**Kick-off: floor-standing gantry screw-driving robot**

Our customers assemble housings by hand with small cross-recess screws, and their operators can't keep up. They want a machine on the floor that one operator loads and that then drives the screws. We expect to build 20 a year.

**Work**
- M3 pan-head screws, 6 to 10 mm long, head 5.6 mm, delivered in bulk.
- Screw field 500 x 400 mm. Seats lie 100 to 150 mm above the table, some at the foot of counterbores 7 to 10 mm wide and up to 8 mm deep.
- Work and fixture weigh up to 300 N.
- One screw every 5 s with holes 300 mm apart, placed within 0.2 mm of the taught point.
- Driving: 1,000 rpm, 0.5 N m running and 2 N m at peak, with up to 50 N of thrust.
- Travel speeds: 800 mm/s left to right, 500 mm/s front to rear, 300 mm/s vertically.

**Place**
- Dry, dusty assembly hall; 230 V single phase, 700 W at most; shop air at 5 bar.
- Table top 650 to 850 mm above the floor.
- Floor space 1,500 mm wide and 1,300 mm deep; height up to 1,600 mm; mass up to 120 kg, all with the screw supply.
- Two people must be able to move the complete machine to another line without a lifter.
- It must stay on its feet when someone leans on its top with 100 N.
- No single electrical fault may keep the axes powered after an emergency stop.

**Our means**
We are an ordinary builder of special machines: welding, sheet metal, turning, grinding, milling and painting in house. Suppliers cast, mould, extrude, print, cut gears, wind springs, harden and coat, and the automation catalogues are open to us.

## Design

**What moves, and what stands still**

The work may weigh 300 N, so I first ask whether it should move at all. A sliding table would carry about 15 kg of plate and 30 kg of work, and its edge would sweep toward the operator. A bridge over a fixed table moves about 13 kg, plus 3.5 kg of head and 2.2 kg of slide with driver: 18.7 kg. I move the bridge.

Its rails lie on the stand's upper side members, 840 mm apart. Driving both sides would need a second motor kept in step. I drive only the right side and let the left ride on one guide block. The price is yaw. With 85 N of drive the bridge accelerates at 85 / 18.7 = 4.5 m/s². With the head at the far left, 710 mm from the driven rail, and the bridge's own mass at mid-span, the moment is 4.5 x (5.7 x 0.71 + 13 x 0.42) = 43 N m. Two blocks 62 mm apart take it with about 690 N each. That is small for size 15 blocks, which are rated in kilonewtons. How far the left end lags has to be measured.

Left to right needs 800 mm/s. A screw of 10 mm lead would turn at 4,800 rpm, where a stepper has little torque left. A 30-tooth pulley of 5 mm pitch moves a belt 150 mm a turn, so 320 rpm does it, and 200 rpm on the other axis. I use one belt module in two lengths, 650 and 800 mm, each driven directly by a 4.5 N m closed-loop stepper. On the pulley's 23.9 mm radius that is 188 N at standstill; I count on 85 N rated and 165 N peak. The 2,500-line encoder resolves 150 / 10,000 = 0.015 mm. Travel comes to 600 x 450 mm. Pairs of 15 x 15 mm rubber buffers end it: they take 4 J in 7 mm, and the bridge brings ½ x 18.7 x 0.5² = 2.3 J.

The cross module hangs on two columns with 690 mm between them. Counting only the 4 mm floor of its section, 110 mm deep, 50 N at mid-span bends it by about 0.01 mm. The twist from the bit's overhang comes on top and has to be measured.

The vertical axis has to push and must not drop. A 12 x 10 mm ball screw at 1,800 rpm gives 300 mm/s. I rate it at 120 N, with 300 N peak, against 50 N of thrust and 22 N of slide. A 0.4 N m brake on the motor holds 0.4 x 2π / 0.01 = 250 N. Two angular-contact bearings fix the screw's top.

**One screw to one hole**

With the driver fetching each screw from a pick-up point, every screw costs another 1.1 s move and two strokes of 0.6 s. My sequence without that is 1.1 + 0.6 + 0.2 + 1.0 + 0.2 + 0.6 = 3.7 s; with it, 6.0 s, and the brief is missed. So a bought feeder blows each screw through a hose into the nose while the head travels.

The nose floats on two 6 mm rods and lands on two legs. Two sprung jaws hold the screw by its head. Bit and vacuum sleeve come down, take hold of the head and push the screw through the jaws, which then swing clear. The legs hold the jaws' tips 2.5 mm off the work. The nose can rise 42 mm, which lets the bit go 9 mm past the legs into a counterbore. The sleeve is 6 mm thick, so it enters a 7 mm one.

The driver itself is bought, with a clutch to 2 N m. It rides on a short rail against a cushion spring with 12 mm of stroke, so the screw sets the feed rate and the axis stands still. A sensor on the cushion and one in the vacuum line tell whether a screw was picked up and is home.

Nose body, jaws, sleeve and rods are stainless 420, hardened, because screws and bushes rub on them all day.

**Hose and cables**

The hose must pass a 5.6 mm head, so it may not flatten. I allow it 120 mm bends. The cable chains bend at 47 and 100 mm, so the hose stays out of them. It hangs in one free loop behind the stand and slides through a bush on the head. The leads to bridge and head and the vacuum tube run in the chains, which snap open so that finished leads can be laid in. The leads of the front-to-rear motor and its sensor are clipped up a rear post.

**Stand, table and a heavy right side**

The stand is 40 x 40 mm slotted aluminium profile, 880 x 700 mm. A welded frame would need its rail seats machined after welding; profile is sawn, drilled and squared up on assembly. The table is 10 mm aluminium plate with its top at 740 mm. If all 300 N stood on one point midway between the cross rails, 440 mm apart, a strip as wide as that span would sag about 0.2 mm, and the cross rails, with 150 N each on 800 mm, about as much again. It doesn't change during a run, so teaching takes it out.

The cabinet could go under the table, which would balance better. I hang it on the right instead: its top then carries the stop button within reach, and its screwed door comes off to the side. The feeder stands behind it on a low shelf. All this puts the weight to the right. Cabinet (20 kg, 520 mm from the middle), shelf with feeder (16 kg at 620 mm), right module with chain (11 kg at 390 mm), bridge (13 kg at 170 mm) and head (5.7 kg at 295 mm) bring 28.5 kg m, so the machine's 110 kg or so balance about 260 mm right of the middle.

Castors inside the right posts, at 277 mm, would leave it on the brink. So the right foot plates run on under cabinet and shelf, 390 mm long instead of 212. They hold the feet 477 mm and the castors 577 mm from the middle. A right castor then bears about 340 N, 137 mm outside its post, which bends the 97 x 12 mm plate with 20 MPa. The front foot stands before the cabinet. The rear one stands under the feeder's tray, so the studs are only 75 mm long and stay below it when wound up.

Mains passes two contactors in series to the motor supply and the driver. A two-channel stop button opens both through a safety relay, which resets only if both have opened. Nothing yet keeps a hand from under the bit, which the axis can press down with up to 300 N. Fixed panels must do so, with an interlocked door on the loading side that stays locked until the axes stand still; both add mass and floor space.

**Making twenty a year**

No tooling pays back, so I saw, mill, turn, laser-cut and bend. Module bodies and covers are stock extrusions. I mill the bodies' ends, rail seats and shoulders, because rails and drive heads align on them. Brackets and trays are 1.5 to 4 mm sheet. Dowels set each axis square to the next. Motors, guides, belts, bearings, chains and all electrics but one interface board come from catalogues.

**Putting it together**

The table goes on before the upper side members. The stand is squared and tightened through access holes, then gets feet, castors and tray. Cabinet and feeder are next. The right module is the datum; the left rail is aligned to it, and the slotted holes in the left foot take up what remains. Bridge, head, slide and nose follow, and each axis gets its cover before the next one is mounted across it. Then come chains and cables; the cabinet's door is closed last. For a jam, one set screw frees the feed pipe from the nose.

**Against the memo**

- Field: met, 600 x 450 mm.
- Seat height: met, about 90 to 160 mm. Flat work needs a raised fixture; spare holes hang the tool 20 or 40 mm lower. Nothing on the work may stand higher than about 165 mm, where the foot of the vertical axis passes.
- Counterbores: met, 9 mm deep. The legs need flat ground 6 to 9.5 mm from the screw's axis, front and rear.
- Screw lengths: 6 to 10 mm fit the cushion's 12 mm. A 10 mm screw hangs about 2 mm past the legs, so on flat work its point lands first; to be tested.
- Table load: met, with the sag above.
- Cycle: 3.7 s by calculation, 3.9 s with 10 mm screws; to be tested.
- Placing within 0.2 mm: to be tested, with the head at the far left.
- Speeds: met by shaft speed; torque at speed to be tested.
- Driving: speed and torque met by the bought driver. I estimate 38 to 50 N on the screw over the cushion's stroke; to be tested.
- Power: the supplies give 350 + 150 + 75 = 575 W, about 680 W drawn at an assumed 85%. That is too near 700 W to count as met: the supplies' data sheets must show at least 83% for steady load. The driver's short peak of 10 A at 24 V comes while the axes stand still; to be tested.
- Air: the feeder is made for 5 bar, and the filter regulator before it takes a little of the shop's 5 bar; to be tested.
- Dust: a cover shields the right module from above, but the slits for the carriages stay open, and the cross module, whose cover faces front, turns one of them upward. That one still needs a roof. The left rail lies bare; to be tested in use.
- Table height: met, 740 mm.
- Width: met without the guards, 1,313 mm over the rigid parts, and 1,327 mm with the hose at rest. Height: met without them, 1,377 mm over the rigid parts, and 1,399 mm with the hose's arch.
- Depth: the rigid machine takes about 880 mm. The hose loop makes it about 1,060 mm with the bridge near the rear; its swing at the ends of travel is to be tested. That leaves 240 mm for the guards; whether they clear the hose's swing has to be worked out.
- Mass: 101 to 111 kg by estimate without the guards, which leaves 9 to 19 kg for them; to be weighed with them on.
- Moving it complete: met sideways by calculation, without the guards. However they swivel, the right castors touch the floor at least 577 - 23 = 554 mm from the middle, and at 101 kg, the light end of the estimate, the weight lies at 28.5 / 101 = 0.282 m. Tipping it over them takes 101 x 9.81 x (0.554 - 0.282) = 270 N m, or 270 N at a height of 1 m. Toward front and rear the castors can touch as little as 255 mm from the middle; where the weight lies that way has to be worked out. The wheels hang 18 mm above the floor; with the feet wound up 25 mm it rolls with 7 mm under them. Two people have to try it on the hall's floor.
- Leaning: met toward the right by estimate; to be tested. With the head at the right and the right feet inside their posts, at 377 mm, 70 to 95 N toward the right, at the very top, would lift the left feet. They stand 100 mm further out, where it takes 100 kg x 9.81 x 0.1 / 1.38 = 71 N more, so about 140 N at least. Toward front and rear, 100 N needs the weight 100 x 1.38 / (101 x 9.81) = 0.14 m inside the feet, which stand at least 288 mm from the middle; that sum is still to be done, with the bridge at either end.
- Emergency stop: laid out for a stuck button contact or contactor, and for a short from 24 V to a coil's lead; to be tested. On one shared relay output such a short would hold both contactors in. So each coil has an output of its own, which takes a relay with four instead of three: the other contactor still opens, and the relay won't reset.
- Guarding the operator: missed. Panels, door and lock have to be laid out within the 9 to 19 kg, 240 mm of depth and 170 mm of width that are left, and the lock tied into the stop circuit.

One more trade-off: the belt axes have a home sensor at one end only. The far ends rely on software limits and buffers.

The model that follows still lacks the guards. I won't release it without them.

design.py (build123d, millimetres) builds the pieces and their assembly, and ends with product, the parts list, where each made piece names the folder of its shop programs. Its other words: bodies: what moves as one, the first standing still; joins: how the copies of a body hold; joints: a tree, each at 0 in the pose drawn; stops: copies that meet at the end of a range; loops: pins that close a linkage; couples: gears, screws, belts and cables; followers: pushed along until they touch; springs: their two ends; cables: drawn only; order: each copy with the way it comes from, and how far; show: about six seconds of the product at work; carries: the load of its use; yearly: how many are made in a year; spec: the ratings, loads, sizes and flows of such a product; drives: what moves each axis; tools: tool points with their payload. Part 1 of 5:

FILE: design.py
"""Floor-standing gantry screw-driving robot with a fixed table, two belt modules and a ball-screw head."""

import itertools
import math
from collections import defaultdict, namedtuple
from contextlib import contextmanager

from build123d import *


UP, DOWN, RIGHT, LEFT, BACK, FRONT = (0, 0, 1), (0, 0, -1), (1, 0, 0), (-1, 0, 0), (0, 1, 0), (0, -1, 0)
ORIGIN, CUT = (0, 0, 0), Mode.SUBTRACT


def pm(half, middle=0):
    return (middle - half, middle + half)


def grid(*axes):
    """Every point of a pattern; each coordinate is one value or several."""
    return list(itertools.product(*(a if isinstance(a, (tuple, list)) else (a,) for a in axes)))


def row(count, pitch, middle=0):
    return [middle + (k - (count - 1) / 2) * pitch for k in range(count)]


# ---- Fasteners and sheet
PITCH = {3: 0.5, 4: 0.7, 5: 0.8, 6: 1, 8: 1.25, 10: 1, 12: 1.75, 12.5: 1.27, 16: 1.5, 22: 1.5, 32: 1.5}  # M10 is fine, 12.5 is PG7
CLEAR = {3: 3.4, 4: 4.5, 5: 5.5, 6: 6.6, 8: 9}
HEAD_ROOM = {3: 6.5, 4: 8, 5: 10, 6: 11}
CAP_HEAD = {3: (5.5, 2.5), 4: (7, 3), 5: (8.5, 4), 6: (10, 5)}  # ISO 4762: across, key
BUTTON_HEAD = {3: (5.7, 2), 4: (7.6, 2.5), 6: (10.5, 4), 8: (14, 5)}  # ISO 7380
WASHER = {4: (9, 4.3, 0.8), 6: (12, 6.4, 1.6)}  # ISO 7089
SUNK_HEAD = 2.24  # ISO 10642, in diameters
LEAD_IN, PRESS, SLIP, RUNNING, BUSH_HOLE = 0.5, 0.02, 0.02, 0.04, 6.6
BEARING_PRESS, JOURNAL_PRESS = 0.01, 0.005  # K7 and k5: light presses keep the bearings' own play
SHEET, BRACKET = 1.5, 3  # each is bent at an inside radius of its thickness
DOWEL, DOWEL_SEAT, REAM_STOCK, PILOT_RUN, DATUM = 4, 6, 0.2, 1.5, 2  # DATUM: height of the shoulder that a rail is pushed against

# ---- Stand
PROFILE, SLOT, LIP, SLOT_DEPTH, SLOT_ROOM, CORE, ACCESS = 40, 8.2, 4.5, 12.2, 20, 6.8, 7  # slot 8 system
WIDTH, DEPTH, BOTTOM, TOP = 880, 700, 100, 950
HALF = PROFILE / 2
POST_X, POST_Y = WIDTH / 2 - HALF, (HALF, DEPTH - HALF)
CROSS_LENGTH, SIDE_LENGTH, ARM_LENGTH = WIDTH - 2 * PROFILE, DEPTH - 2 * PROFILE, 430
LOW_Z, TABLE_RAIL_Z, HIGH_Z = BOTTOM + HALF, 710, TOP - HALF
ARM_Y = (460, 620)  # the table's rear rail lies at the first of these
BARREL_D, BARREL_L, BARREL_AT, CORE_CLEARED = 14, 30, 20, 32  # a connector's barrel lies across each rail, near its end
JOINT_PLATE, JOINT_TAB = (37, 18, 2.5), (8, 4)  # under the connector's screw; its tabs reach into the rail's slots
PLATE_X, PLATE_Y, PLATE_T = (-12, 200), (-12, 85), 12  # foot plate, from the post's centre
PLATE_SCREWS, FOOT_AT, CASTOR_AT = [(180, 0), (0, 70)], (43, 42), (143, 52)
LONG_PLATE_X, LONG_FOOT_AT, LONG_CASTOR_AT = (-190, 200), (-57, 8), (-157, 52)  # on the right, out under cabinet and shelf; the front foot clears the cabinet
FOOT_D, FOOT_PAD, FOOT_NECK, FOOT_TOP = 76, 7, 38, 115  # wound up by 25, the stud still ends under the feeder tray
CASTOR_PLATE, CASTOR_HOLES, CASTOR_TRAIL, CASTOR_DROP, WHEEL_D, WHEEL_W = 60, 48, 23, 45, 50, 20
CASTOR_SWIVEL = (280, 50, 230, 160)
TABLE_Y, TABLE_T, TABLE_GAP = (-35, 585), 10, 3
TABLE_SCREW_Y = (100, 540)
FIXTURE_HOLES = grid(row(7, 100), row(4, 100, 220))  # M6
TRAY_X, TRAY_Y, TRAY_H, TRAY_SCREW_X = (442, 872), (440, 700), 30, (550, 852)
FEEDER, FEEDER_AT, FEEDER_Z = (264, 230, 340), (612, 572), LOW_Z + HALF + SHEET
FEEDER_PORTS, FEEDER_OUTLET = grid((-90, -60), 22 - FEEDER[1] / 2, FEEDER[2] + 12), (FEEDER[0] / 2 + 6, 50, 44)  # air and lead; feed hose

# ---- Profile rails, to the catalogue
Guide = namedtuple("Guide", "width height waist pitch hole head sink top gap block_w block_l steel_l holes thread deep")
GUIDE_15 = Guide(15, 15, 11, 60, 4.5, 7.5, 5.3, 28, 4.3, 34, 61.4, 39.4, 26, 4, 5)
GUIDE_MINI = Guide(15, 10, 13, 40, 3.5, 6, 4.5, 16, 4, 32, 58.8, 43.4, 25, 3, 4)
GUIDE_12 = Guide(12, 8, 10.4, 25, 3.5, 6, 4.5, 13, 3, 27, 45.4, 32.4, 20, 3, 3.5)

# ---- Belt module, in its own axes: x along it from the idler end, y across toward the motor, z up from its base
Module = namedtuple("Module", "name length carriage rail_holes motor_x lead")
Y_MODULE, X_MODULE = Module("Y", 650, 480, 10, FRONT, DOWN), Module("X", 800, 715, 12, RIGHT, RIGHT)
# Body, cover and the Z channel are stock extrusions, sold by the metre for such modules
MODULE_W, MODULE_H, WALL, WALL_TOP, FLOOR, DECK, SEAT, VOID_TOP = 110, 68, 3, 44, 4, 16, 18.5, 12.5
VOIDS = [(-13, 13), (16, 30.5), (39.5, 52), (-30.5, -16), (-52, -39.5)]  # the belt returns through the middle one
BEAD_W, BEAD_H, SEAT_W, WEB_Y = 10, 9, 20, 35
PORTS = grid(pm(WEB_Y), 8) + grid(pm(49.5), 39.5)
HEAD_PORTS = PORTS[:3]  # the fourth lies behind a bearing of the drive head
IDLER_ROOM, RAIL_START = (59, 58), 60
BELT_PITCH, BELT_W, TEETH, AXLE_Z, IDLER_X = 5, 20, 30, 31.5, 30  # HTD 5M
BELT_BACK, BELT_LAND, BELT_TOOTH = 1.2, 0.57, 2
PULLEY_R = TEETH * BELT_PITCH / (2 * math.pi)
PULLEY_W, PULLEY_FLANGE, PULLEY_HUB = 25, 52, (30, 9)
END_T, END_SHOULDER, END_SCREW_Y, TENSION_Z, STOP_SCREW_Z = 10, 54, 22, pm(12, AXLE_Z), 57
CHEEK_X, CHEEK_T, CHEEK_H, CHEEK_SEAT = (-25, 10), 12, 36, 8
STOP_L, STOP_W, STOP_Z, STOP_ARCH, STOP_BUFFER_Z = 53, 56, (50, 66), (30, 59), 54
HEAD_L, HEAD_H, HEAD_POCKET, HEAD_GRIP = 80, 62, (72, -15, 25), 14
HEAD_BUFFERS, BUFFER_WELL, HEAD_MOUNT = grid(pm(36), 50), (18, 7), grid(72, pm(46))
BEARING_Y, BEARING_WAY, KNOCK_OUT = (-30, 42), 27, 20  # where the drive shaft's two bearings begin; the bores between and behind them
BEARING_6000, BEARING_6200, BEARING_688 = (10, 15.1, 26, 8), (10, 16.4, 30, 9), (8, 10.6, 16, 5)  # bore, inner ring, outside, width
SHAFT_D, SHAFT_END, KEY, KEY_Y = 12, 72, (4, 20), 10  # DIN 6885 key
LID_T, LID_TONGUE, LID_SCREWS = 4, 12, grid(pm(18.5, HEAD_L / 2), (-36, -21, 35))
HOUSING_W, HOUSING_L, HOUSING_FLANGE, HOUSING_BORE, HOUSING_SCREWS, HOUSING_GRIP, SPIGOT = 54, 50, 12, 36, 40, 11, 3.9
WINDOW = (30, 15, 20)  # long, wide, its middle from the drive head
MOTOR_W, MOTOR_L, MOTOR_PILOT, MOTOR_HOLES, MOTOR_FLANGE, MOTOR_SHAFT = 86, 100, 73, 69.6, 10, (14, 32)  # NEMA 34
Coupling = namedtuple("Coupling", "d length bores step screw offset seat")
BELT_COUPLING, Z_COUPLING, COUPLING_Y = Coupling(32, 34, (10, 14), 13.5, 4, 10.5, 3), Coupling(21, 28, (8, 5), 13.5, 3, 6.4, 2), 59
CARRIAGE_L, CARRIAGE_W, CARRIAGE_T, WING_T, WING_TOP = 124, 108, 10, 10, 75
CARRIAGE_Z, BLOCK_X = SEAT + GUIDE_15.top, pm(31)
WING_SCREWS, WING_DOWELS, CLAMP_SCREWS, FLAG_X = grid(pm(45), pm(49)), grid(-14, pm(49)), grid(pm(22), pm(22)), 40
CHANNEL_W, CHANNEL_Z, GRIP, CLAMP = 21, 50, (60, 18, 1), (56, 56, 4)
COVER_W, COVER_FLAT, COVER_LIP, COVER_T, COVER_SCREW, COVER_SCREW_Y = 84, 66, 58, 2, 6, pm(10)
BUFFER_D, BUFFER_L, BUFFER_STUD = 10, 8, 6
BELT_BUFFER = (15, 15)
SENSOR, SENSOR_EYE, SENSOR_GRIP, SENSOR_RISER, SENSOR_BACK, SENSOR_EXIT = (23, 8, 7), 12, 5, 15, 45, (80, 27)
SENSOR_X = (SENSOR_EYE + 4 - SENSOR[0], SENSOR_EYE + 4)  # its lead's end and its nose, from its screw
FLAG_D, FLAG_H, FLAG_SINK = 10, 7.6, 3.3  # it passes 0.9 (X, Y) and 1.4 (Z) over a sensor that sees 2.5
# Keyed round connectors. M8 socket: fixing thread, its length, flange; angled M8 plug: thread length, height of the bend, arm
SENSOR_SOCKET, SENSOR_PLUG = (10, 8, 3), (6, 12.5, 24)
MOTOR_SOCKET, MOTOR_PLUG = (16, 10), (7, 36)  # M16 socket: thread, height; plug: thread length, length
MOTOR_OUTLET = (-MOTOR_W / 2 - MOTOR_SOCKET[1], 0, MOTOR_L - 11)

# ---- Bridge
Y_START, X_START, BRIDGE_Y, BRIDGE_Z = 70, -420, 563, 1095
Y_MOUNT, X_MOUNT, X_DOWEL = row(8, 60, 325), (24, 745, 775), 765  # along each body
PASSIVE_L, PASSIVE_MID, PASSIVE_HOLES, PASSIVE_BLOCK_Y = 580, 402, 9, 540
SADDLE, SADDLE_SCREW_X, SADDLE_DOWEL_X = (112, 120, 14.5), row(3, 42), pm(21)  # the X module hangs on the column's dowels, clear of the saddle
COLUMN_T, RIGHT_COLUMN_X, LEFT_COLUMN_X = 15, (315, 470), (-425, -375)
COLUMN_TOP, COLUMN_MID = BRIDGE_Z + MODULE_W / 2, BRIDGE_Y + COLUMN_T / 2
SHOE_X, SHOE_Y, SHOE_T, SHOE_H, SHOE_BOLT, SHOE_FLOAT = (-441, -375), (516, 594), 11, 40, (-400, 1004), 3
SHOE_Z = TOP + GUIDE_15.top

# ---- Cable chains. start: the fixed end's first pin; lying: links that never lift; gap: between the runs
X_LINES = {"depth sensor": (3, -13), "brake": (3, -9), "driver": (6, -3.7), "z motor": (7, 3), "vacuum": (4, 9), "z sensor": (3, 13)}  # diameter, lane
Y_LINES = {"depth sensor": (3, 20.5), "brake": (3, 16.5), "driver": (6, -5.5), "z motor": (7, 2), "vacuum": (4, 8.5), "z sensor": (3, 12.5),
           "x motor": (8, -18), "x sensor": (3, -11)}
Chain = namedtuple("Chain", "name pitch width height wall most start heading lying rolling gap reach screw inlet lines")
X_CHAIN = Chain("X", 36, 40, 20, 2.2, 52, (42, 598, 1161.5), LEFT, 0, 13, 94, -220, 8, 0, X_LINES)
Y_CHAIN = Chain("Y", 52, 60, 28, 2.8, 36, (512, 40, 916), BACK, 7, 11, 200, 610, 19.5, 27, Y_LINES)
CHAIN_BAR, RELIEF_L = 2, 6
CLIPS_Z, CLIP_T, CLIP_W, CLIP_LEG = (600, 840), 1.2, 10, 8  # on the right rear post
X_TRAY_X, X_TRAY_Y, X_TRAY_H, X_TRAY_SCREWS = (-425, 360), (560, 622), 22, (-412, -388, 326, 348)
Y_TRAY_Y, Y_TRAY_W, Y_TRAY_TOP, Y_TRAY_SCREWS = (44, 745), 108, 945, (100, 350, 600)
Y_BRACKET_X, Y_BRACKET_Y, Y_BRACKET_SCREWS = (410, 544), 644, grid((420, 460), 1112)
X_BRACKET_W, X_BRACKET_T, X_BRACKET_SCREWS = 66, 4, grid(324, pm(20))
# The 8 x 6 feed hose hangs free, outside cabinet and chains, and slides through a bush on the head. At this radius its bore stays 5.9, for a head of 5.6
HOSE_BEND, HOSE_BUSH, HOSE_BUSH_AT, X_BRACKET_Y = 120, (14, 11), (312, 636), 650

# ---- Z module, in its own axes: x up from the body's foot, y to the left, z to the front
HEAD_X, Z_FOOT, HEAD_PLATE = 295, 916, (108, 112, 10)
Z_LENGTH, Z_WIDTH, Z_FLOOR, Z_WALL, Z_WALL_TOP = 344, 70, 6, 8, 19
Z_PORTS, Z_MOUNT = grid(pm(31), (4.5, 14.5)), grid(pm(48, BRIDGE_Z - Z_FOOT), pm(21.5))
Z_RAIL_L, Z_RAIL_MID, Z_RAIL_HOLES, Z_DATUM_L, Z_TRAVEL = 220, 114, 6, 226, 150
SCREW_Z, SCREW_D, SCREW_LEAD, SCREW_SHOULDER, SCREW_JOURNAL, SCREW_END = 38, 12, 10, 270.4, 298, 330
Z_BEARINGS_TOP = SCREW_SHOULDER + 2 * BEARING_6000[3]  # proud of the block, so that the retainer clamps the outer rings
NUT_D, NUT_FLANGE, NUT_HOLES = 24, (40, 30, 10), 32 * math.cos(math.radians(45))
Z_BLOCK_X, Z_BLOCK_W, Z_BLOCK_SCREWS, Z_BLOCK_DOWELS, RETAINER, RETAINER_SCREWS = (266, 286), 50, pm(14), pm(20.5), (46, 30, 3), pm(18)
Z_BUFFERS, Z_END_T, Z_END_SHOULDER, Z_MOTOR_PLATE, Z_COUPLING_X = grid(pm(21.5), 24.5), 8, 29, (12, 60), 317
Z_MOTOR_W, Z_MOTOR_L, Z_MOTOR_PILOT, Z_MOTOR_HOLES, Z_MOTOR_SHAFT = 42.3, 105, 22, 31, (5, 24)  # NEMA 17
Z_MOTOR_OUTLET, BRAKE_SOCKET = (-Z_MOTOR_W / 2 - MOTOR_SOCKET[1], 0, 60), (Z_MOTOR_W / 2 + 2, 0, 76)
Z_CARRIAGE_AT, Z_CARRIAGE, Z_WING_T, Z_WING_TOP, Z_GUIDE_X = 208, (100, 74, 7), 8, 60, -20
Z_CARRIAGE_Z = Z_FLOOR + GUIDE_MINI.top
BOSS_X, BOSS_W, BOSS_TOP, Z_WING_SCREWS, Z_FLAG, Z_SENSOR_EXIT = (5, 35), 38, 53, grid(pm(25), pm(33)), (-25, 21.5), (216, 12.5)
HEIGHT_STEP = 20  # second rows of holes in carriage and slide plate hang the tool one or two steps lower
Z_COVER_W, Z_COVER_Z, Z_COVER_SKIRT, Z_COVER_SCREWS = 54, 55, 31, (pm(13), pm(19))

# ---- Driver and nose, in the Z module's axes
SLIDE_X, SLIDE_W, SLIDE_T, BRACKET_W, BRACKET_SCREWS = (140, 260), 96, 8, 92, pm(42)
SLIDE_FACE, TOOL_Z = Z_WING_TOP + SLIDE_T, 108
DRIVER_CLAMP_X, DRIVER_NOSE, CLAMP_LUG, CLAMP_BOLT_Z, SLIT = (144, 158), 28, (20, 135), 130, 3
LUG_BEVEL = 4  # under the clamp's lug, where the feed hose passes with the nose right up
ROD_GUIDE_X, ROD_Y, ROD_D, ROD_L, ROD_SEAT, ROD_THREAD, TUBE_WAY = (248, 258), pm(31), 6, 183, 6, 7, (-32, 77)
BUSH, GUIDE_BUSH_BORE, COLLAR, FLOAT_SPRING, FLOAT = (8, 8, 12, 1), 6.2, (14, 8), (8.4, 0.7, 80), 42
ROD_GROOVE = (5, 4)  # diameter, width; it takes the point of the collar's set screw
DRIVER_RAIL_L, DRIVER_RAIL_MID, DRIVER_RAIL_HOLES, DRIVER_BLOCK_X = 70, 185, 3, 179
CARRIER_W, CARRIER_Z, CARRIER_T, CARRIER_SCREWS = 48, SLIDE_FACE + GUIDE_12.top, 7, pm(16)
CUSHION, CUSHION_AT, CUSHION_ROD_L, CUSHION_SEAT, CUSHION_SPRING = 12, (ROD_Y[1], 94), 119, 10, (9.2, 1.2, 89)
DEPTH_FLAG, DEPTH_SWITCH, DEPTH_POCKET, DEPTH_EXIT = (205, 19), 2.5, (32, 9, 2.5), (12, 76.5)  # it switches at 2.5 of the cushion
HOLDER_X, HOLDER_W, HOLDER_Z, HOLDER_BORE = (74, 84), 76, (87, 116), 10
FLOAT_GROOVE_AT = DRIVER_CLAMP_X[1] + BUSH[3] + COLLAR[1] / 2 - (HOLDER_X[1] - ROD_SEAT)  # from the rod's foot
CUSHION_GROOVE_AT = ROD_GUIDE_X[1] + COLLAR[1] / 2 - (DRIVER_CLAMP_X[1] - CUSHION_SEAT)
NOSE_PLATE_TOP, NOSE_PLATE_SCREWS = 138, grid(sum(HOLDER_X) / 2, pm(18), HOLDER_Z[0])
CUP_D, CUP_GAP, CUP_L, CUP_SEAT, CUP_ROOM, CUP_NECK, CUP_FLAT, CUP_SCREW, CUP_PORT = 24, 1, 18, (16, 9), 16.5, (9, 7.5), 11, 5, 11.5
SLEEVE_D, SLEEVE_BORE, SLEEVE_END, BIT_D, BIT_NECK, BIT_END = 6, 4.4, 82.5, 4, 3.4, 81.5  # for ISO 7045 M3 x 6 to 10
SLEEVE_HEAD, SLEEVE_POCKET, SLEEVE_RELIEF, SLEEVE_EDGE, DRIVER_SPIGOT = (14, 5), (11.4, 4.2), (4.6, 40), 0.3, 8
SLEEVE_TOP = CUP_ROOM - SLEEVE_HEAD[1]
SLEEVE_TRAVEL = SLEEVE_TOP - DRIVER_SPIGOT
NOZZLE_SPRING = (11, 0.7, SLEEVE_TRAVEL + SLEEVE_POCKET[1])
# The nose in its own axes, from the jaws' tip
NOSE_W, NOSE_Y, NOSE_Z, NOSE_BORE, NOSE_SCREWS = 22, (-20, 13), (12, 42), 6.2, grid(pm(7), 9)
NOSE_SPIGOT, NOSE_WAIST = (HOLDER_BORE - 0.1, 2), (-NOSE_Y[1], 29)
LEG_W, LEG_Y, LEG_PROUD = 6, (6, 9.5), 2.5  # two legs land on the work, so that the jaws open clear of it
FEED_ANGLE, FEED_Z, FEED_SEAT, FEED_PIPE, FEED_SOCKET, FEED_SPIGOT = 30, 17.5, (16, 24), (8, 36), (10, 10), (7.9, 7.5)
FEED_SLIT, EAR_CLAMP_W = (2, 8), 5
FEED_END = FEED_SEAT[1] - FEED_SPIGOT[1] + FEED_PIPE[1]
JAW_T, JAW_ROOT, JAW_PIN, JAW_PIVOT, JAW_SEAT_Z, JAW_WEDGE, JAW_THROAT = 9, 5, (2.5, 24), (8.2, 26), 7, 35, 3.2
JAW_TOP, JAW_MOUTH = 11, (8, 1.2)  # the mouth: a ball's diameter, and its centre over the top
JAW_OUTLINE = [(0, 0), (3, 0), (11, 20), (11, 41), (7.5, 41), (7.5, 34), (5.6, 29), (5.6, JAW_TOP), (0, JAW_TOP)]
JAW_SPRING, JAW_SPRING_AT, JAW_SWING = (4, 0.5, 6.2), (4, 37.5), 9.5

# ---- Cabinet
CABINET_X, CABINET_Y, CABINET_Z, CABINET_RETURN = (WIDTH / 2, 634.5), (50, 435), (103.5, 733.5), 24
DOOR_RIM, DOOR_PLAY, DOOR_SCREWS = 16, 0.5, grid((64, 421), row(3, 260, 418.5))
CABINET_MOUNT_Y, PANEL_HOLE = (100, 385), 22.3
STOP_AT, SELECTOR_AT, BUZZER_AT, BUTTONS_AT = (560, 95), (475, 85), (560, 275), grid(560, (175, 225, 325, 375))
ROCKER_AT, ROCKER_HOLE, CONDUIT_AT, CONDUIT_D = (470, 165), (28.5, 22), (512, 160), 26
DSub = namedtuple("DSub", "at flange holes shell cut_out")  # IEC 60807-3, shells E and A, so that the two plugs can't be swapped
D_SUBS = {"Signal": DSub((472, 235), 30.8, 25, 16.3, 20), "Feeder": DSub((472, 275), 39.1, 33.3, 24.6, 28.3)}
D_FLANGE, D_SHELL, D_CUT_OUT, JACK_POST, PLUG_EAR, PLUG_L = (12.5, 1), 7.9, 11, (5, 5.5), 14, 38
INLET_AT, INLET_HOLE, FAN_AT, FAN = (600, 545), (27.5, 32), (585, 660), (60, 25, 50)
Gland = namedtuple("Gland", "thread flats height nut bore")
GLANDS = {"Small gland": Gland(12.5, 15, 21, 18, 6.2), "Large gland": Gland(16, 19, 23, 22, 8.2), "Conduit gland": Gland(32, 34, 24, 41, CONDUIT_D + 0.2)}
REAR_GLANDS = {"y motor": ("Large gland", 460, 514), "y sensor": ("Small gland", 492, 522), "air": ("Small gland", 580, 598)}
REGULATOR_AT, REGULATOR_SCREWS, REGULATOR_PORT, TEE = (485, 650), pm(18), (34, 26), (36, 18)
EARTH_AT, DOOR_EARTH_AT, LUG_T, NUT_M4_H = (300, 130), (sum(CABINET_Y) / 2, 200), 0.8, 3.2
STAND_EARTH_AT, EARTH_WINDOW = (CABINET_X[0], 200, LOW_Z), ((190, 236), pm(8, LOW_Z))  # the stand's own earth screw
HOLDER_AT, HOLDER_SIZE, HOLDER_STEP, HOLDER_SCREWS = (535, 595), (84, 110), (75, 11), grid(pm(22), 65)
PENDANT_Z, PENDANT_HEAD, PENDANT_GRIP, PENDANT_H, PENDANT_FRONT, PENDANT_PLUG = 575, (112, 98), 76, 200, 12, (0, 0, -12)
# The backplate and what it carries, by y and z
BACKPLATE_X, BACKPLATE_Y, BACKPLATE_Z, BACKPLATE_T = 450, (78, 407), (150, 670), 4
BACKPLATE_SCREWS = grid((86, 399), (158, 662))
Unit = namedtuple("Unit", "size places")
UNITS = {
    "Axis drive": Unit((53, 136, 97), grid((122, 187, 252), 575)),
    "Motion controller": Unit((96, 116, 30), [(342, 585)]),
    "Safety relay": Unit((45, 84, 110), [(260, 400)]),
    "Contactor": Unit((45, 56, 57), grid((163, 211), 452)),
    "Driver controller": Unit((64, 110, 100), [(360, 230)]),
    "Mains filter": Unit((45, 50, 30), [(372, 360)]),
    "Terminal strip": Unit((22, 70, 18), [(310, 360)]),
    "Earth bar": Unit((12, 90, 14), [(335, 357)]),
    "Solenoid valve": Unit((27, 56, 18), [(95, 452)]),
    "Vacuum ejector": Unit((22, 56, 30), [(124, 452)]),
}
UNIT_LUG, UNIT_FOOT, CONTACTOR_POLES = 6, 4, (8.5, 40)
Supply = namedtuple("Supply", "size holes at thread screw")
MOTOR_SUPPLY, LOGIC_SUPPLY = Supply((115, 215, 30), (50, 150), (152, 268), 4, 8), Supply((97, 159, 30), (77, 117), (268, 232), 3, 8)
SUPPLY_THREAD_L = 5
BOARD, BOARD_HOLES, BOARD_AT, BOARD_LIFT, BOARD_PLUGS = (110, 84, 1.6), (100, 74), (342, 460), 8, (20, 33)


# ---- Features that the pieces share
def spot(point=ORIGIN, way=UP, x=None):
    return Location(Plane(tuple(point), x_dir=x, z_dir=tuple(way)))


def slab(xs, ys, zs, mode=Mode.ADD):
    with Locations((min(xs), min(ys), min(zs))):
        Box(*(abs(b - a) for a, b in (xs, ys, zs)), align=Align.MIN, mode=mode)


def boss(d, way, points, length):
    with Locations(*[spot(p, way) for p in points]):
        Cylinder(d / 2, length, align=(Align.CENTER, Align.CENTER, Align.MIN))


def drill(d, way, points, depth):
    """Holes into a face that looks along way."""
    with Locations(*[spot(p, way) for p in points]):
        Cylinder(d / 2, depth, align=(Align.CENTER, Align.CENTER, Align.MAX), mode=CUT)


def drill_point(d, way, points):
    """The cone that a twist drill leaves beyond the foot of its hole."""
    with Locations(*[spot(p, way) for p in points]):
        Cone(0, d / 2, 0.3 * d, align=(Align.CENTER, Align.CENTER, Align.MAX), mode=CUT)


def tap(m, way, points, depth):
    """Blind threads, with the core hole that runs on under them."""
    drill(m, way, points, depth)
    drill(round(m - PITCH[m], 1), way, points, depth + 2.5 * PITCH[m])


def sunk(m):
    """How deep a cap screw's head lies."""
    return m + 0.5


def counterbore(m, way, points, depth, sink=None):
    drill(CLEAR[m], way, points, depth)
    drill(HEAD_ROOM[m], way, points, sink or sunk(m))


def countersink(d, way, points):
    with Locations(*[spot(p, way) for p in points]):
        Cone(0, d / 2, d / 2, align=(Align.CENTER, Align.CENTER, Align.MAX), mode=CUT)


def seat(d, way, points, depth):
    """A bore that fits, with its lead-in."""
    drill(d, way, points, depth)
    with Locations(*[spot(p, way) for p in points]):
        Cone(d / 2 - LEAD_IN, d / 2 + LEAD_IN, 2 * LEAD_IN, align=(Align.CENTER, Align.CENTER, Align.MAX), mode=CUT)


def dowel_seat(way, points):
    """Blind holes that dowels are pressed into, with the drilled hole that runs on under the reamer."""
    drill(DOWEL - PRESS, way, points, DOWEL_SEAT)
    drill(DOWEL - REAM_STOCK, way, points, DOWEL_SEAT + PILOT_RUN)


def patch(xs, ys, radius=0, mode=Mode.ADD):
    with Locations((sum(xs) / 2, sum(ys) / 2)):
        if radius:
            RectangleRounded(abs(xs[1] - xs[0]), abs(ys[1] - ys[0]), radius, mode=mode)
        else:
            Rectangle(abs(xs[1] - xs[0]), abs(ys[1] - ys[0]), mode=mode)


def symmetric(half):
    return [*half, *((-a, b) for a, b in reversed(half))]


def corners_at(sketch, points):
    return [v for v in sketch.vertices() if any(math.dist((v.X, v.Y), p) < 0.01 for p in points)]


def turned(outline):
    """The section of a round piece about z, from (radius, z) points."""
    with BuildSketch(Plane.XZ) as section:
        Polygon(*outline, align=None)
    return section.sketch


def folded(plane, middle_line, t):
    """The section of a bent sheet."""
    with BuildSketch(plane) as section:
        with BuildLine():
            FilletPolyline(*middle_line, radius=1.5 * t)
        trace(line_width=t)
    return section.sketch


def free_corners(edges, t):
    """Where two cut edges of a sheet meet; they are rounded wherever a hand can meet them."""
    return edges.filter_by(GeomType.LINE).filter_by(lambda edge: math.isclose(edge.length, t, abs_tol=0.001))


def pan(length, width, height):
    """A sheet with four rims bent up, and open corners."""
    for plane, across, along in ((Plane.XZ, length, width), (Plane.YZ, width, length)):
        wall = (across - SHEET) / 2
        rims = folded(plane, [(-wall, height), (-wall, SHEET / 2), (wall, SHEET / 2), (wall, height)], SHEET)
        extrude(rims, amount=along / 2 - 2 * SHEET, both=True)


def span(pair):
    return pair[-1] - pair[0]


def middle(pair):
    return (pair[0] + pair[-1]) / 2


# ---- Stand
def profile_section():
    with BuildSketch() as groove:
        Polygon(*symmetric([(SLOT / 2, HALF), (SLOT / 2, HALF - LIP), (SLOT_ROOM / 2, HALF - LIP), (SLOT_ROOM / 2, 12.5), (5.3, HALF - SLOT_DEPTH)]), align=None)
    with BuildSketch() as section:
        RectangleRounded(PROFILE, PROFILE, 3)
        with PolarLocations(0, 4):
            add(groove.sketch, mode=CUT)
        with GridLocations(30, 30, 2, 2):
            Rectangle(5.5, 5.5, mode=CUT)
        Circle(CORE / 2, mode=CUT)
    return section.sketch


def frame_member(length, access=(), barrels=2):
    with BuildPart() as member:
        extrude(profile_section(), amount=length)
        for way, end in ((DOWN, 0), (UP, length))[:barrels]:
            drill(CLEAR[8], way, [(0, 0, end)], CORE_CLEARED)
            drill_point(CLEAR[8], way, [(0, 0, end - way[2] * CORE_CLEARED)])
            drill(BARREL_D, BACK, [(0, HALF, end - way[2] * BARREL_AT)], BARREL_L)
        for way, height in access:  # for the key that tightens a joint's screw
            drill(ACCESS, way, [(way[0] * HALF, way[1] * HALF, height)], PROFILE)
    return member.part


def make_post():
    joints = [(RIGHT, LOW_Z), (RIGHT, TABLE_RAIL_Z), (BACK, LOW_Z), (BACK, TABLE_RAIL_Z), (BACK, HIGH_Z)]
    with BuildPart() as post:
        add(frame_member(TOP - BOTTOM, [(way, z - BOTTOM) for way, z in joints], barrels=0))
        drill(8, DOWN, [ORIGIN], 16)
    return post.part


def make_cross_rail():
    return frame_member(CROSS_LENGTH)


def make_side_rail():
    return frame_member(SIDE_LENGTH)


def make_drilled_side_rail():
    return frame_member(SIDE_LENGTH, [(RIGHT, y - PROFILE) for y in ARM_Y])


def make_shelf_arm():
    return frame_member(ARM_LENGTH, barrels=1)


def foot_plate(xs, foot, castor):
    """Turned over, it serves the other corner on its side."""
    with BuildPart() as plate:
        with BuildSketch():
            patch(xs, PLATE_Y, 3)
        extrude(amount=PLATE_T / 2, both=True)
        top = PLATE_T / 2
        drill(CLEAR[8], UP, [(0, 0, top)], PLATE_T)
        drill(CLEAR[6], UP, [(*p, top) for p in PLATE_SCREWS], PLATE_T)
        drill(12, UP, [(*foot, top)], PLATE_T)
        drill(6, UP, grid(*(pm(CASTOR_HOLES / 2, c) for c in castor), top), PLATE_T)
    return plate.part


def make_foot_plate():
    return foot_plate(PLATE_X, FOOT_AT, CASTOR_AT)


def make_long_foot_plate():
    return foot_plate(LONG_PLATE_X, LONG_FOOT_AT, LONG_CASTOR_AT)


TABLE_SCREWS = grid(pm(POST_X), TABLE_SCREW_Y, TABLE_T) + grid(0, (HALF, ARM_Y[0]), TABLE_T)


def make_table():
    notch = (CROSS_LENGTH / 2 - TABLE_GAP, PROFILE + TABLE_GAP)
    with BuildPart() as table:
        with BuildSketch() as outline:
            Polygon(*symmetric([(notch[0], TABLE_Y[0]), notch, (WIDTH / 2, notch[1]), (WIDTH / 2, TABLE_Y[1])]), align=None)
            fillet(outline.vertices(), 7)
        extrude(amount=TABLE_T)
        drill(CLEAR[6], UP, TABLE_SCREWS, TABLE_T)
        countersink(6 * SUNK_HEAD, UP, TABLE_SCREWS)
        drill(6, UP, [(*p, TABLE_T) for p in FIXTURE_HOLES], TABLE_T)
    return table.part


TRAY_SCREWS = [(x - middle(TRAY_X), y - middle(TRAY_Y), SHEET) for x, y in grid(TRAY_SCREW_X, ARM_Y)]


def make_feeder_tray():
    with BuildPart() as tray:
        pan(span(TRAY_X), span(TRAY_Y), TRAY_H)
        fillet(free_corners(tray.edges().group_by(Axis.Z)[-1], SHEET), 4)
        drill(CLEAR[6], UP, TRAY_SCREWS, SHEET)
    return tray.part


# ---- Belt modules
def module_section():
    """As extruded, with stock on the rail's seat."""
    side, bead = MODULE_W / 2, WALL_TOP - BEAD_H
    with BuildSketch(Plane.YZ) as section:
        Polygon(*symmetric([(side, 0), (side, WALL_TOP), (side - BEAD_W, WALL_TOP), (side - BEAD_W, bead), (side - WALL, bead),
                            (side - WALL, DECK), (SEAT_W / 2, DECK), (SEAT_W / 2, SEAT + DATUM)]), align=None)
        for void in VOIDS:
            patch(void, (FLOOR, VOID_TOP), mode=CUT)
    return section.sketch


def rail_middle(module):
    return (RAIL_START + module.length) / 2


def sensor_exit(module):
    return (module.length - SENSOR_EXIT[0], MODULE_W / 2, SENSOR_EXIT[1])


def module_body(module):
    with BuildPart() as body:
        extrude(module_section(), amount=module.length)
        slab((0, module.length), (-GUIDE_15.width / 2, SEAT_W / 2), (SEAT, SEAT + DATUM), CUT)  # the rail's seat and shoulder
        with BuildSketch(Plane.XY.offset(FLOOR)):
            RectangleRounded(2 * IDLER_ROOM[0], IDLER_ROOM[1], 7)
        extrude(amount=SEAT, mode=CUT)
        drill(4, UP, grid(row(module.rail_holes, GUIDE_15.pitch, rail_middle(module)), 0, SEAT), SEAT - VOID_TOP)
        tap(4, LEFT, [(0, *p) for p in PORTS], 13)
        tap(4, RIGHT, [(module.length, *p) for p in HEAD_PORTS], 13)
        tap(3, UP, [(module.length - SENSOR_BACK, WEB_Y, DECK)], 9)
        drill(SENSOR_SOCKET[0], BACK, [sensor_exit(module)], WALL)
    return body.part


def make_y_body():
    with BuildPart() as body:
        add(module_body(Y_MODULE))
        drill(11, UP, grid(Y_MOUNT, 0, SEAT), SEAT - VOID_TOP)
        drill(CLEAR[4], UP, grid(Y_MOUNT, 0, FLOOR), FLOOR)
        countersink(4 * SUNK_HEAD, UP, grid(Y_MOUNT, 0, FLOOR))
    return body.part


def make_x_body():
    with BuildPart() as body:
        add(module_body(X_MODULE))
        drill(5, UP, grid(X_MOUNT, pm(WEB_Y), DECK), DECK)
        drill(DOWEL - PRESS, UP, grid(X_DOWEL, pm(WEB_Y), DECK), DECK)
    return body.part


def cover_screws(module):
    return grid((COVER_SCREW, module.length - COVER_SCREW), COVER_SCREW_Y, MODULE_H)


def cover_section():
    with BuildSketch(Plane.YZ.offset(0.5)) as section:
        Polygon(*symmetric([(COVER_FLAT / 2, MODULE_H), (COVER_W / 2, COVER_LIP), (COVER_W / 2 - 2.7, COVER_LIP), (COVER_FLAT / 2 - 0.9, MODULE_H - COVER_T)]), align=None)
    return section.sketch


def module_cover(module):
    with BuildPart() as cover:
        extrude(cover_section(), amount=module.length - 1)
        drill(CLEAR[3], UP, cover_screws(module), COVER_T)
    return cover.part


def make_y_cover():
    return module_cover(Y_MODULE)


def make_x_cover():
    return module_cover(X_MODULE)


def make_end_plate():
    with BuildPart() as plate:
        with BuildSketch(Plane.YZ):
            Polygon(*symmetric([(MODULE_W / 2, 0), (MODULE_W / 2, END_SHOULDER), (COVER_W / 2, MODULE_H)]), align=None)
        extrude(amount=-END_T)
        counterbore(4, LEFT, [(-END_T, *p) for p in PORTS], END_T)
        counterbore(5, LEFT, grid(-END_T, pm(END_SCREW_Y), (*TENSION_Z, STOP_SCREW_Z)), END_T)
    return plate.part


def make_stop_block():
    """Arches over the idler, and carries two buffers and the cover's end"""
    with BuildPart() as block:
        slab((0, STOP_L), pm(STOP_W / 2), STOP_Z)
        slab((0, STOP_L), pm(STOP_ARCH[0] / 2), (STOP_Z[0], STOP_ARCH[1]), CUT)
        tap(5, LEFT, grid(0, pm(END_SCREW_Y), STOP_SCREW_Z), 13)
        tap(4, RIGHT, grid(STOP_L, pm(END_SCREW_Y), STOP_BUFFER_Z), 8)
        drill(3, UP, grid(COVER_SCREW, COVER_SCREW_Y, STOP_Z[1]), STOP_Z[1] - STOP_ARCH[1])
    return block.part


def make_idler_cheek():
    """Two locked screws draw it toward the end plate, against the pull of the belt"""
    with BuildPart() as cheek:
        slab(CHEEK_X, pm(CHEEK_T / 2), pm(CHEEK_H / 2))
        seat(BEARING_6000[0], FRONT, [(0, -CHEEK_T / 2, 0)], CHEEK_SEAT)
        tap(5, LEFT, grid(CHEEK_X[0], 0, pm(span(TENSION_Z) / 2)), 15)
    return cheek.part


AXLE_L = 2 * (END_SCREW_Y - CHEEK_T / 2 + CHEEK_SEAT) - 0.6


def make_idler_axle():
    with BuildPart() as axle:
        Cylinder((BEARING_6000[0] - SLIP) / 2, AXLE_L)
        chamfer(axle.edges().filter_by(GeomType.CIRCLE), LEAD_IN)
    return axle.part


def make_drive_head():
    """The near bearing locates the shaft. The smaller far one floats; a drift through the knock-out backs its inner ring while the shaft goes in."""
    side, axis = MODULE_W / 2, HEAD_L / 2
    with BuildPart() as head:
        slab((0, HEAD_L), pm(side), (0, HEAD_H))
        with BuildSketch(Plane.XY.offset(FLOOR)):
            patch(pm(HEAD_POCKET[0]), HEAD_POCKET[1:], 10)
        extrude(amount=HEAD_H, mode=CUT)
        seat(BEARING_6200[2], BACK, [(axis, side, AXLE_Z)], side - BEARING_Y[1])
        drill(BEARING_WAY, BACK, [(axis, side, AXLE_Z)], side)
        seat(BEARING_6000[2], BACK, [(axis, HEAD_POCKET[1], AXLE_Z)], HEAD_POCKET[1] - BEARING_Y[0] + 0.5)
        drill(KNOCK_OUT, FRONT, [(axis, -side, AXLE_Z)], side)
        counterbore(4, RIGHT, [(HEAD_L, *p) for p in HEAD_PORTS], HEAD_L, HEAD_L - HEAD_GRIP)
        tap(5, BACK, grid(pm(HOUSING_SCREWS / 2, axis), side, pm(HOUSING_SCREWS / 2, AXLE_Z)), 11)
        tap(4, UP, [(*p, HEAD_H) for p in LID_SCREWS], 8)
        drill(BUFFER_WELL[0], LEFT, [(0, *p) for p in HEAD_BUFFERS], BUFFER_WELL[1])
        tap(4, LEFT, [(BUFFER_WELL[1], *p) for p in HEAD_BUFFERS], 8)
        tap(5, DOWN, [(*p, 0) for p in HEAD_MOUNT], 12)
    return head.part


def make_head_lid():
    with BuildPart() as lid:
        with BuildSketch() as outline:
            Polygon(*[(x, y) for y, x in symmetric([(STOP_W / 2, -LID_TONGUE), (STOP_W / 2, 0), (MODULE_W / 2, 0), (MODULE_W / 2, HEAD_L)])], align=None)
            fillet(outline.vertices(), 2)
        extrude(amount=LID_T)
        drill(CLEAR[4], UP, [(*p, LID_T) for p in LID_SCREWS], LID_T)
        drill(3, UP, grid(-COVER_SCREW, COVER_SCREW_Y, LID_T), LID_T)
    return lid.part


def make_coupling_housing():
    """Its spigot centres it in the drive head and shuts the bearing in."""
    with BuildPart() as housing:
        with BuildSketch():
            RectangleRounded(HOUSING_W, HOUSING_W, 3)
        extrude(amount=HOUSING_L)
        with BuildSketch(Plane.XY.offset(HOUSING_L)):
            RectangleRounded(MOTOR_W, MOTOR_W, 5)
        extrude(amount=-HOUSING_FLANGE)
        boss(BEARING_6200[2] - 0.08, DOWN, [ORIGIN], SPIGOT)
        top = [(0, 0, HOUSING_L)]
        seat(MOTOR_PILOT + 0.1, UP, top, 3)
        drill(HOUSING_BORE, UP, top, HOUSING_L - 3)
        drill(25, UP, top, HOUSING_L + SPIGOT)
        counterbore(5, UP, grid(pm(HOUSING_SCREWS / 2), pm(HOUSING_SCREWS / 2), HOUSING_L), HOUSING_L, HOUSING_L - HOUSING_GRIP)
        drill(5, UP, grid(pm(MOTOR_HOLES / 2), pm(MOTOR_HOLES / 2), HOUSING_L), HOUSING_FLANGE)
        with BuildSketch(Plane.YZ):
            with Locations((0, WINDOW[2])):
                SlotOverall(*WINDOW[:2], rotation=90)
        extrude(amount=HOUSING_W, mode=CUT)
    return housing.part


JOURNAL = BEARING_6000[0] + JOURNAL_PRESS
SHAFT_STEPS = [(JOURNAL, BEARING_Y[0]), (SHAFT_D - SLIP, BEARING_Y[0] + BEARING_6000[3]), (JOURNAL, BEARING_Y[1]), (0, SHAFT_END)]
KEY_FLOOR = SHAFT_D / 2 - 2.5


def make_drive_shaft():
    with BuildPart() as shaft:
        for (d, start), (_, end) in itertools.pairwise(SHAFT_STEPS):
            boss(d, UP, [(0, 0, start)], end - start)
        ends = shaft.edges().filter_by(GeomType.CIRCLE).sort_by(Axis.Z)
        chamfer([ends[0], ends[-1]], LEAD_IN)
        with BuildSketch(Plane.YZ.offset(KEY_FLOOR)):
            with Locations((0, KEY_Y)):
                SlotOverall(KEY[1], KEY[0], rotation=90)
        extrude(amount=KEY[0], mode=CUT)
    return shaft.part


BLOCK_SCREWS = [(x + dx, y, CHANNEL_Z) for x in BLOCK_X for dx, y in grid(pm(GUIDE_15.holes / 2), pm(GUIDE_15.holes / 2))]


def make_belt_carriage():
    top = CARRIAGE_Z + CARRIAGE_T
    with BuildPart() as carriage:
        slab(pm(CARRIAGE_L / 2), pm(CARRIAGE_W / 2), (CARRIAGE_Z, WING_TOP))
        slab(pm(CARRIAGE_L / 2), pm(CARRIAGE_W / 2 - WING_T), (top, WING_TOP), CUT)  # the cover passes between the wings
        slab(pm(CARRIAGE_L / 2), pm(CHANNEL_W / 2), (CHANNEL_Z, top), CUT)
        with BuildSketch(Plane.XY.offset(CHANNEL_Z)):
            with Locations(*[(x, 0) for x, y, _ in BLOCK_SCREWS if y > 0]):
                SlotCenterToCenter(GUIDE_15.holes, 9, rotation=90)
        extrude(amount=CARRIAGE_T, mode=CUT)
        with BuildSketch(Plane.XY.offset(CHANNEL_Z)):
            RectangleRounded(GRIP[0] + 0.1, GRIP[1] + 0.1, 4.5)
        extrude(amount=-GRIP[2], mode=CUT)
        drill(CLEAR[4], UP, BLOCK_SCREWS, CHANNEL_Z - CARRIAGE_Z)
        drill(4, UP, [(*p, top) for p in CLAMP_SCREWS], CARRIAGE_T)
        drill(3, UP, [(FLAG_X, WEB_Y, top)], CARRIAGE_T)
        tap(5, UP, [(*p, WING_TOP) for p in WING_SCREWS], 13)
        dowel_seat(UP, [(*p, WING_TOP) for p in WING_DOWELS])
    return carriage.part


def make_belt_clamp():
    with BuildPart() as clamp:
        with BuildSketch():
            RectangleRounded(*CLAMP[:2], 3)
        extrude(amount=CLAMP[2])
        drill(CLEAR[4], UP, [(*p, CLAMP[2]) for p in CLAMP_SCREWS], CLAMP[2])
    return clamp.part


def make_sensor_flag():
    with BuildPart() as flag:
        boss(FLAG_D, UP, [ORIGIN], FLAG_H)
        counterbore(3, UP, [(0, 0, FLAG_H)], FLAG_H, FLAG_SINK)
    return flag.part


# ---- Bridge supports and chain trays
SADDLE_Y = Y_START + Y_MODULE.carriage
SADDLE_SCREWS = [(y, x, SADDLE[2]) for x, y in WING_SCREWS]
RIGHT_COLUMN_SCREWS = grid([X_START + x for x in X_MOUNT[1:]], COLUMN_T, pm(WEB_Y)) + [(X_START + X_MODULE.length + x, COLUMN_T, z) for x, z in HEAD_MOUNT]
LEFT_COLUMN_SCREWS = grid(X_START + X_MOUNT[0], COLUMN_T, pm(WEB_Y))
COLUMN_FOOT = TOP + WING_TOP + SADDLE[2] - BRIDGE_Z
COLUMN_DOWELS = grid([POST_X + x for x in SADDLE_DOWEL_X], COLUMN_T / 2, COLUMN_FOOT)


def make_saddle():
    with BuildPart() as saddle:
        with BuildSketch():
            RectangleRounded(*SADDLE[:2], 2)
        extrude(amount=SADDLE[2])
        counterbore(5, UP, SADDLE_SCREWS, SADDLE[2])
        counterbore(6, DOWN, grid(SADDLE_SCREW_X, COLUMN_MID - SADDLE_Y, 0), SADDLE[2])
        drill(DOWEL + SLIP, DOWN, [(y, x, 0) for x, y in WING_DOWELS] + grid(SADDLE_DOWEL_X, COLUMN_MID - SADDLE_Y, 0), SADDLE[2])
    return saddle.part


def make_right_column():
    """Stands behind the X module's drive end"""
    with BuildPart() as column:
        slab(RIGHT_COLUMN_X, (0, COLUMN_T), (COLUMN_FOOT, MODULE_W / 2))
        drill(CLEAR[5], BACK, RIGHT_COLUMN_SCREWS, COLUMN_T)
        drill(DOWEL + SLIP, FRONT, grid(X_START + X_DOWEL, 0, pm(WEB_Y)), COLUMN_T)
        dowel_seat(DOWN, COLUMN_DOWELS)
        tap(4, BACK, [(x, COLUMN_T, z - BRIDGE_Z) for x, z in Y_BRACKET_SCREWS], 9.5)
        tap(6, DOWN, grid([POST_X + x for x in SADDLE_SCREW_X], COLUMN_T / 2, COLUMN_FOOT), 14)
        tap(4, UP, grid(X_TRAY_SCREWS[2:], COLUMN_T / 2, MODULE_W / 2), 10)
    return column.part


def make_left_column():
    with BuildPart() as column:
        slab(LEFT_COLUMN_X, (0, COLUMN_T), (SHOE_Z + SHOE_T - BRIDGE_Z, MODULE_W / 2))
        drill(CLEAR[5], BACK, LEFT_COLUMN_SCREWS, COLUMN_T)
        drill(CLEAR[8], BACK, [(SHOE_BOLT[0], COLUMN_T, SHOE_BOLT[1] - BRIDGE_Z)], COLUMN_T)
        tap(4, UP, grid(X_TRAY_SCREWS[:2], COLUMN_T / 2, MODULE_W / 2), 10)
    return column.part


def make_passive_foot():
    """About its guide block's top; the slots let the block find its own line."""
    xs, ys = [x + POST_X for x in SHOE_X], [y - PASSIVE_BLOCK_Y for y in SHOE_Y]
    upright = BRIDGE_Y + COLUMN_T - PASSIVE_BLOCK_Y
    with BuildPart() as foot:
        slab(xs, ys, (0, SHOE_T))
        slab(xs, (upright, ys[1]), (0, SHOE_H))
        with BuildSketch():
            with GridLocations(GUIDE_15.holes, GUIDE_15.holes, 2, 2):
                SlotCenterToCenter(SHOE_FLOAT, CLEAR[4])
        extrude(amount=SHOE_T, mode=CUT)
        drill(8, BACK, [(SHOE_BOLT[0] + POST_X, ys[1], SHOE_BOLT[1] - SHOE_Z)], ys[1] - upright)
    return foot.part


def chain_screws(chain):
    return grid(chain.pitch / 2, pm(chain.screw), CHAIN_BAR - chain.height / 2)


def make_x_chain_tray():
    front, rear = X_TRAY_Y[0] - BRIDGE_Y + SHEET / 2, X_TRAY_Y[1] - BRIDGE_Y - SHEET / 2
    with BuildPart() as tray:
        extrude(folded(Plane.YZ.offset(X_TRAY_X[0]), [(front, X_TRAY_H), (front, SHEET / 2), (rear, SHEET / 2), (rear, X_TRAY_H)], SHEET), amount=span(X_TRAY_X))
        fillet(free_corners(tray.edges(), SHEET), 4)
        drill(CLEAR[4], UP, grid(X_TRAY_SCREWS, COLUMN_T / 2, SHEET), SHEET)
        drill(CLEAR[4], UP, grid(X_CHAIN.start[0] - X_CHAIN.pitch / 2, pm(X_CHAIN.screw, X_CHAIN.start[1] - BRIDGE_Y), SHEET), SHEET)
    return tray.part


Y_TRAY_Z = Y_CHAIN.start[2] - Y_CHAIN.height / 2


def make_y_chain_tray():
    """About the stand's side and the face that the chain lies on."""
    with BuildPart() as tray:
        line = [(BRACKET / 2, Y_TRAY_TOP - Y_TRAY_Z), (BRACKET / 2, -BRACKET / 2), (Y_TRAY_W, -BRACKET / 2)]
        extrude(folded(Plane.XZ.offset(-Y_TRAY_Y[1]), line, BRACKET), amount=span(Y_TRAY_Y))
        fillet(free_corners(tray.edges(), BRACKET), 5)
        drill(CLEAR[6], LEFT, grid(0, Y_TRAY_SCREWS, HIGH_Z - Y_TRAY_Z), BRACKET)
        x, y = Y_CHAIN.start[0] - WIDTH / 2, Y_CHAIN.start[1] + Y_CHAIN.pitch / 2
        drill(CLEAR[4], UP, grid(pm(Y_CHAIN.screw, x), y, 0), BRACKET)
        drill(Y_CHAIN.inlet, UP, [(x, y, 0)], BRACKET)  # the conduit ends here
    return tray.part


def chain_top(chain):
    return chain.start[2] + chain.gap + chain.height / 2


def make_y_chain_bracket():
    under = chain_top(Y_CHAIN) - BRIDGE_Z
    with BuildPart() as bracket:
        line = [(COLUMN_T + BRACKET / 2, under - 26), (COLUMN_T + BRACKET / 2, under + BRACKET / 2), (Y_BRACKET_Y - BRIDGE_Y, under + BRACKET / 2)]
        extrude(folded(Plane.YZ.offset(Y_BRACKET_X[0]), line, BRACKET), amount=span(Y_BRACKET_X))
        fillet(free_corners(bracket.edges(), BRACKET), 4)
        drill(CLEAR[4], FRONT, [(x, COLUMN_T, z - BRIDGE_Z) for x, z in Y_BRACKET_SCREWS], BRACKET)
        drill(CLEAR[4], DOWN, grid(pm(Y_CHAIN.screw, Y_CHAIN.start[0]), Y_CHAIN.start[1] + Y_CHAIN.reach - Y_CHAIN.pitch / 2 - BRIDGE_Y, under), BRACKET)
    return bracket.part


Z_BACK = BRIDGE_Y - WING_TOP - HEAD_PLATE[2]
HOSE_WAY = (chain_top(X_CHAIN) - Z_FOOT + X_BRACKET_T, HEAD_X - HOSE_BUSH_AT[0], Z_BACK - HOSE_BUSH_AT[1])


def make_x_chain_bracket():
    under, t = chain_top(X_CHAIN) - Z_FOOT, X_BRACKET_T
    with BuildPart() as bracket:
        line = [(under - 34, -t / 2), (under + t / 2, -t / 2), (under + t / 2, Z_BACK - X_BRACKET_Y)]
        extrude(folded(Plane.XZ, line, t), amount=X_BRACKET_W / 2, both=True)
        fillet(free_corners(bracket.edges(), t), 4)
        drill(CLEAR[4], UP, [(*p, 0) for p in X_BRACKET_SCREWS], t)
        across = HEAD_X - (X_CHAIN.start[0] - X_CHAIN.reach + X_CHAIN.pitch / 2)
        drill(CLEAR[4], LEFT, grid(under, across, pm(X_CHAIN.screw, Z_BACK - X_CHAIN.start[1])), t)
        drill(HOSE_BUSH[0], RIGHT, [HOSE_WAY], t)
    return bracket.part

# ---- Z module
def make_head_plate():
    with BuildPart() as plate:
        with BuildSketch():
            RectangleRounded(*HEAD_PLATE[:2], 2)
        extrude(amount=HEAD_PLATE[2])
        counterbore(5, UP, [(*p, HEAD_PLATE[2]) for p in WING_SCREWS], HEAD_PLATE[2])
        drill(DOWEL + SLIP, DOWN, [(*p, 0) for p in WING_DOWELS], HEAD_PLATE[2])  # the carriage's dowels go on into the Z body
        drill(4, UP, [(y, x + Z_FOOT - BRIDGE_Z, HEAD_PLATE[2]) for x, y in Z_MOUNT], HEAD_PLATE[2])
    return plate.part


Z_SENSOR_AT = (Z_CARRIAGE_AT + Z_FLAG[0] + SENSOR_EYE, Z_FLAG[1], Z_FLOOR)


def z_section():
    """As extruded, with stock on the rail's seat."""
    with BuildSketch(Plane.YZ) as section:
        Polygon(*symmetric([(Z_WIDTH / 2, 0), (Z_WIDTH / 2, Z_WALL_TOP), (Z_WIDTH / 2 - Z_WALL, Z_WALL_TOP), (Z_WIDTH / 2 - Z_WALL, Z_FLOOR)]), align=None)
        patch(pm(SEAT_W / 2), (0, Z_FLOOR + DATUM))
    return section.sketch


def make_z_body():
    with BuildPart() as body:
        extrude(z_section(), amount=Z_LENGTH)
        with BuildSketch(Plane.XY.offset(Z_FLOOR)):  # seats of rail and bearing block; the rail's shoulder is left standing
            patch((0, Z_LENGTH), pm(SEAT_W / 2))
            patch((0, Z_DATUM_L), (-SEAT_W / 2, -GUIDE_MINI.width / 2), mode=CUT)
        extrude(amount=DATUM, mode=CUT)
        drill(DOWEL + SLIP, DOWN, [(BRIDGE_Z - Z_FOOT + y, -x, 0) for x, y in WING_DOWELS] + grid(middle(Z_BLOCK_X), Z_BLOCK_DOWELS, 0), Z_FLOOR)
        drill(3, UP, grid(row(Z_RAIL_HOLES, GUIDE_MINI.pitch, Z_RAIL_MID), 0, Z_FLOOR) + [Z_SENSOR_AT], Z_FLOOR)
        drill(CLEAR[4], UP, [(*p, Z_FLOOR) for p in Z_MOUNT + grid(middle(Z_BLOCK_X), Z_BLOCK_SCREWS)], Z_FLOOR)
        drill(4, UP, [(*p, Z_FLOOR) for p in X_BRACKET_SCREWS], Z_FLOOR)
        tap(4, LEFT, [(0, *p) for p in Z_PORTS], 10)
        tap(4, RIGHT, [(Z_LENGTH, *p) for p in Z_PORTS], 10)
        drill(SENSOR_SOCKET[0], BACK, [(Z_SENSOR_EXIT[0], Z_WIDTH / 2, Z_SENSOR_EXIT[1])], Z_WALL)
    return body.part


def make_z_end_plate():
    neck = (Z_BLOCK_W / 2, Z_END_SHOULDER - 3)
    with BuildPart() as plate:
        with BuildSketch(Plane.YZ) as outline:
            Polygon(*symmetric([(Z_WIDTH / 2, 0), (Z_WIDTH / 2, neck[1]), neck, (neck[0], Z_COVER_Z - 2), (neck[0] - 2, Z_COVER_Z)]), align=None)
            fillet(corners_at(outline, symmetric([neck])), 4.5)
        extrude(amount=-Z_END_T)
        seat(BEARING_688[2], RIGHT, [(0, 0, SCREW_Z)], BEARING_688[3] + 0.5)  # the lower bearing floats
        drill(13, RIGHT, [(0, 0, SCREW_Z)], Z_END_T)
        drill(CLEAR[4], RIGHT, [(0, *p) for p in Z_PORTS], Z_END_T)
        drill(4, RIGHT, [(0, *p) for p in Z_BUFFERS], Z_END_T)
        tap(3, UP, grid(-Z_END_T / 2, Z_COVER_SCREWS[0], Z_COVER_Z), 6)
    return plate.part


Z_MOTOR_SCREWS = grid(0, pm(Z_MOTOR_HOLES / 2), pm(Z_MOTOR_HOLES / 2, SCREW_Z))


def make_z_motor_plate():
    t, height = Z_MOTOR_PLATE
    with BuildPart() as plate:
        slab((0, t), pm(Z_WIDTH / 2), (0, height))
        seat(Z_MOTOR_PILOT + 0.1, RIGHT, [(t, 0, SCREW_Z)], t)
        drill(CLEAR[3], LEFT, Z_MOTOR_SCREWS, t)
        drill(CLEAR[4], LEFT, [(0, *p) for p in Z_PORTS], t)
    return plate.part


def make_z_bearing_block():
    t, side = span(Z_BLOCK_X), Z_BLOCK_W / 2
    with BuildPart() as block:
        with BuildSketch(Plane.YZ):
            Polygon(*symmetric([(side, Z_FLOOR), (side, Z_COVER_Z - 2), (side - 2, Z_COVER_Z)]), align=None)
        extrude(amount=t)
        seat(BEARING_6000[2], RIGHT, [(t, 0, SCREW_Z)], Z_BLOCK_X[1] - SCREW_SHOULDER)
        drill(20, RIGHT, [(t, 0, SCREW_Z)], t)
        tap(3, RIGHT, grid(t, RETAINER_SCREWS, SCREW_Z), 8)
        tap(4, LEFT, [(0, *p) for p in Z_BUFFERS], 8)
        tap(4, DOWN, grid(t / 2, Z_BLOCK_SCREWS, Z_FLOOR), 11.5)
        dowel_seat(DOWN, grid(t / 2, Z_BLOCK_DOWELS, Z_FLOOR))
        tap(3, UP, grid(t / 2, Z_COVER_SCREWS[1], Z_COVER_Z), 6)
    return block.part


def make_bearing_retainer():
    with BuildPart() as retainer:
        with BuildSketch():
            RectangleRounded(*RETAINER[:2], 3)
            Circle(10.5, mode=CUT)
        extrude(amount=RETAINER[2])
        drill(CLEAR[3], UP, grid(RETAINER_SCREWS, 0, RETAINER[2]), RETAINER[2])
    return retainer.part


Z_GUIDE_SCREWS = grid(pm(GUIDE_MINI.holes / 2, Z_GUIDE_X), pm(GUIDE_MINI.holes / 2), Z_CARRIAGE_Z + Z_CARRIAGE[2])
NUT_SCREWS = grid(pm(NUT_HOLES / 2), pm(NUT_HOLES / 2, SCREW_Z))
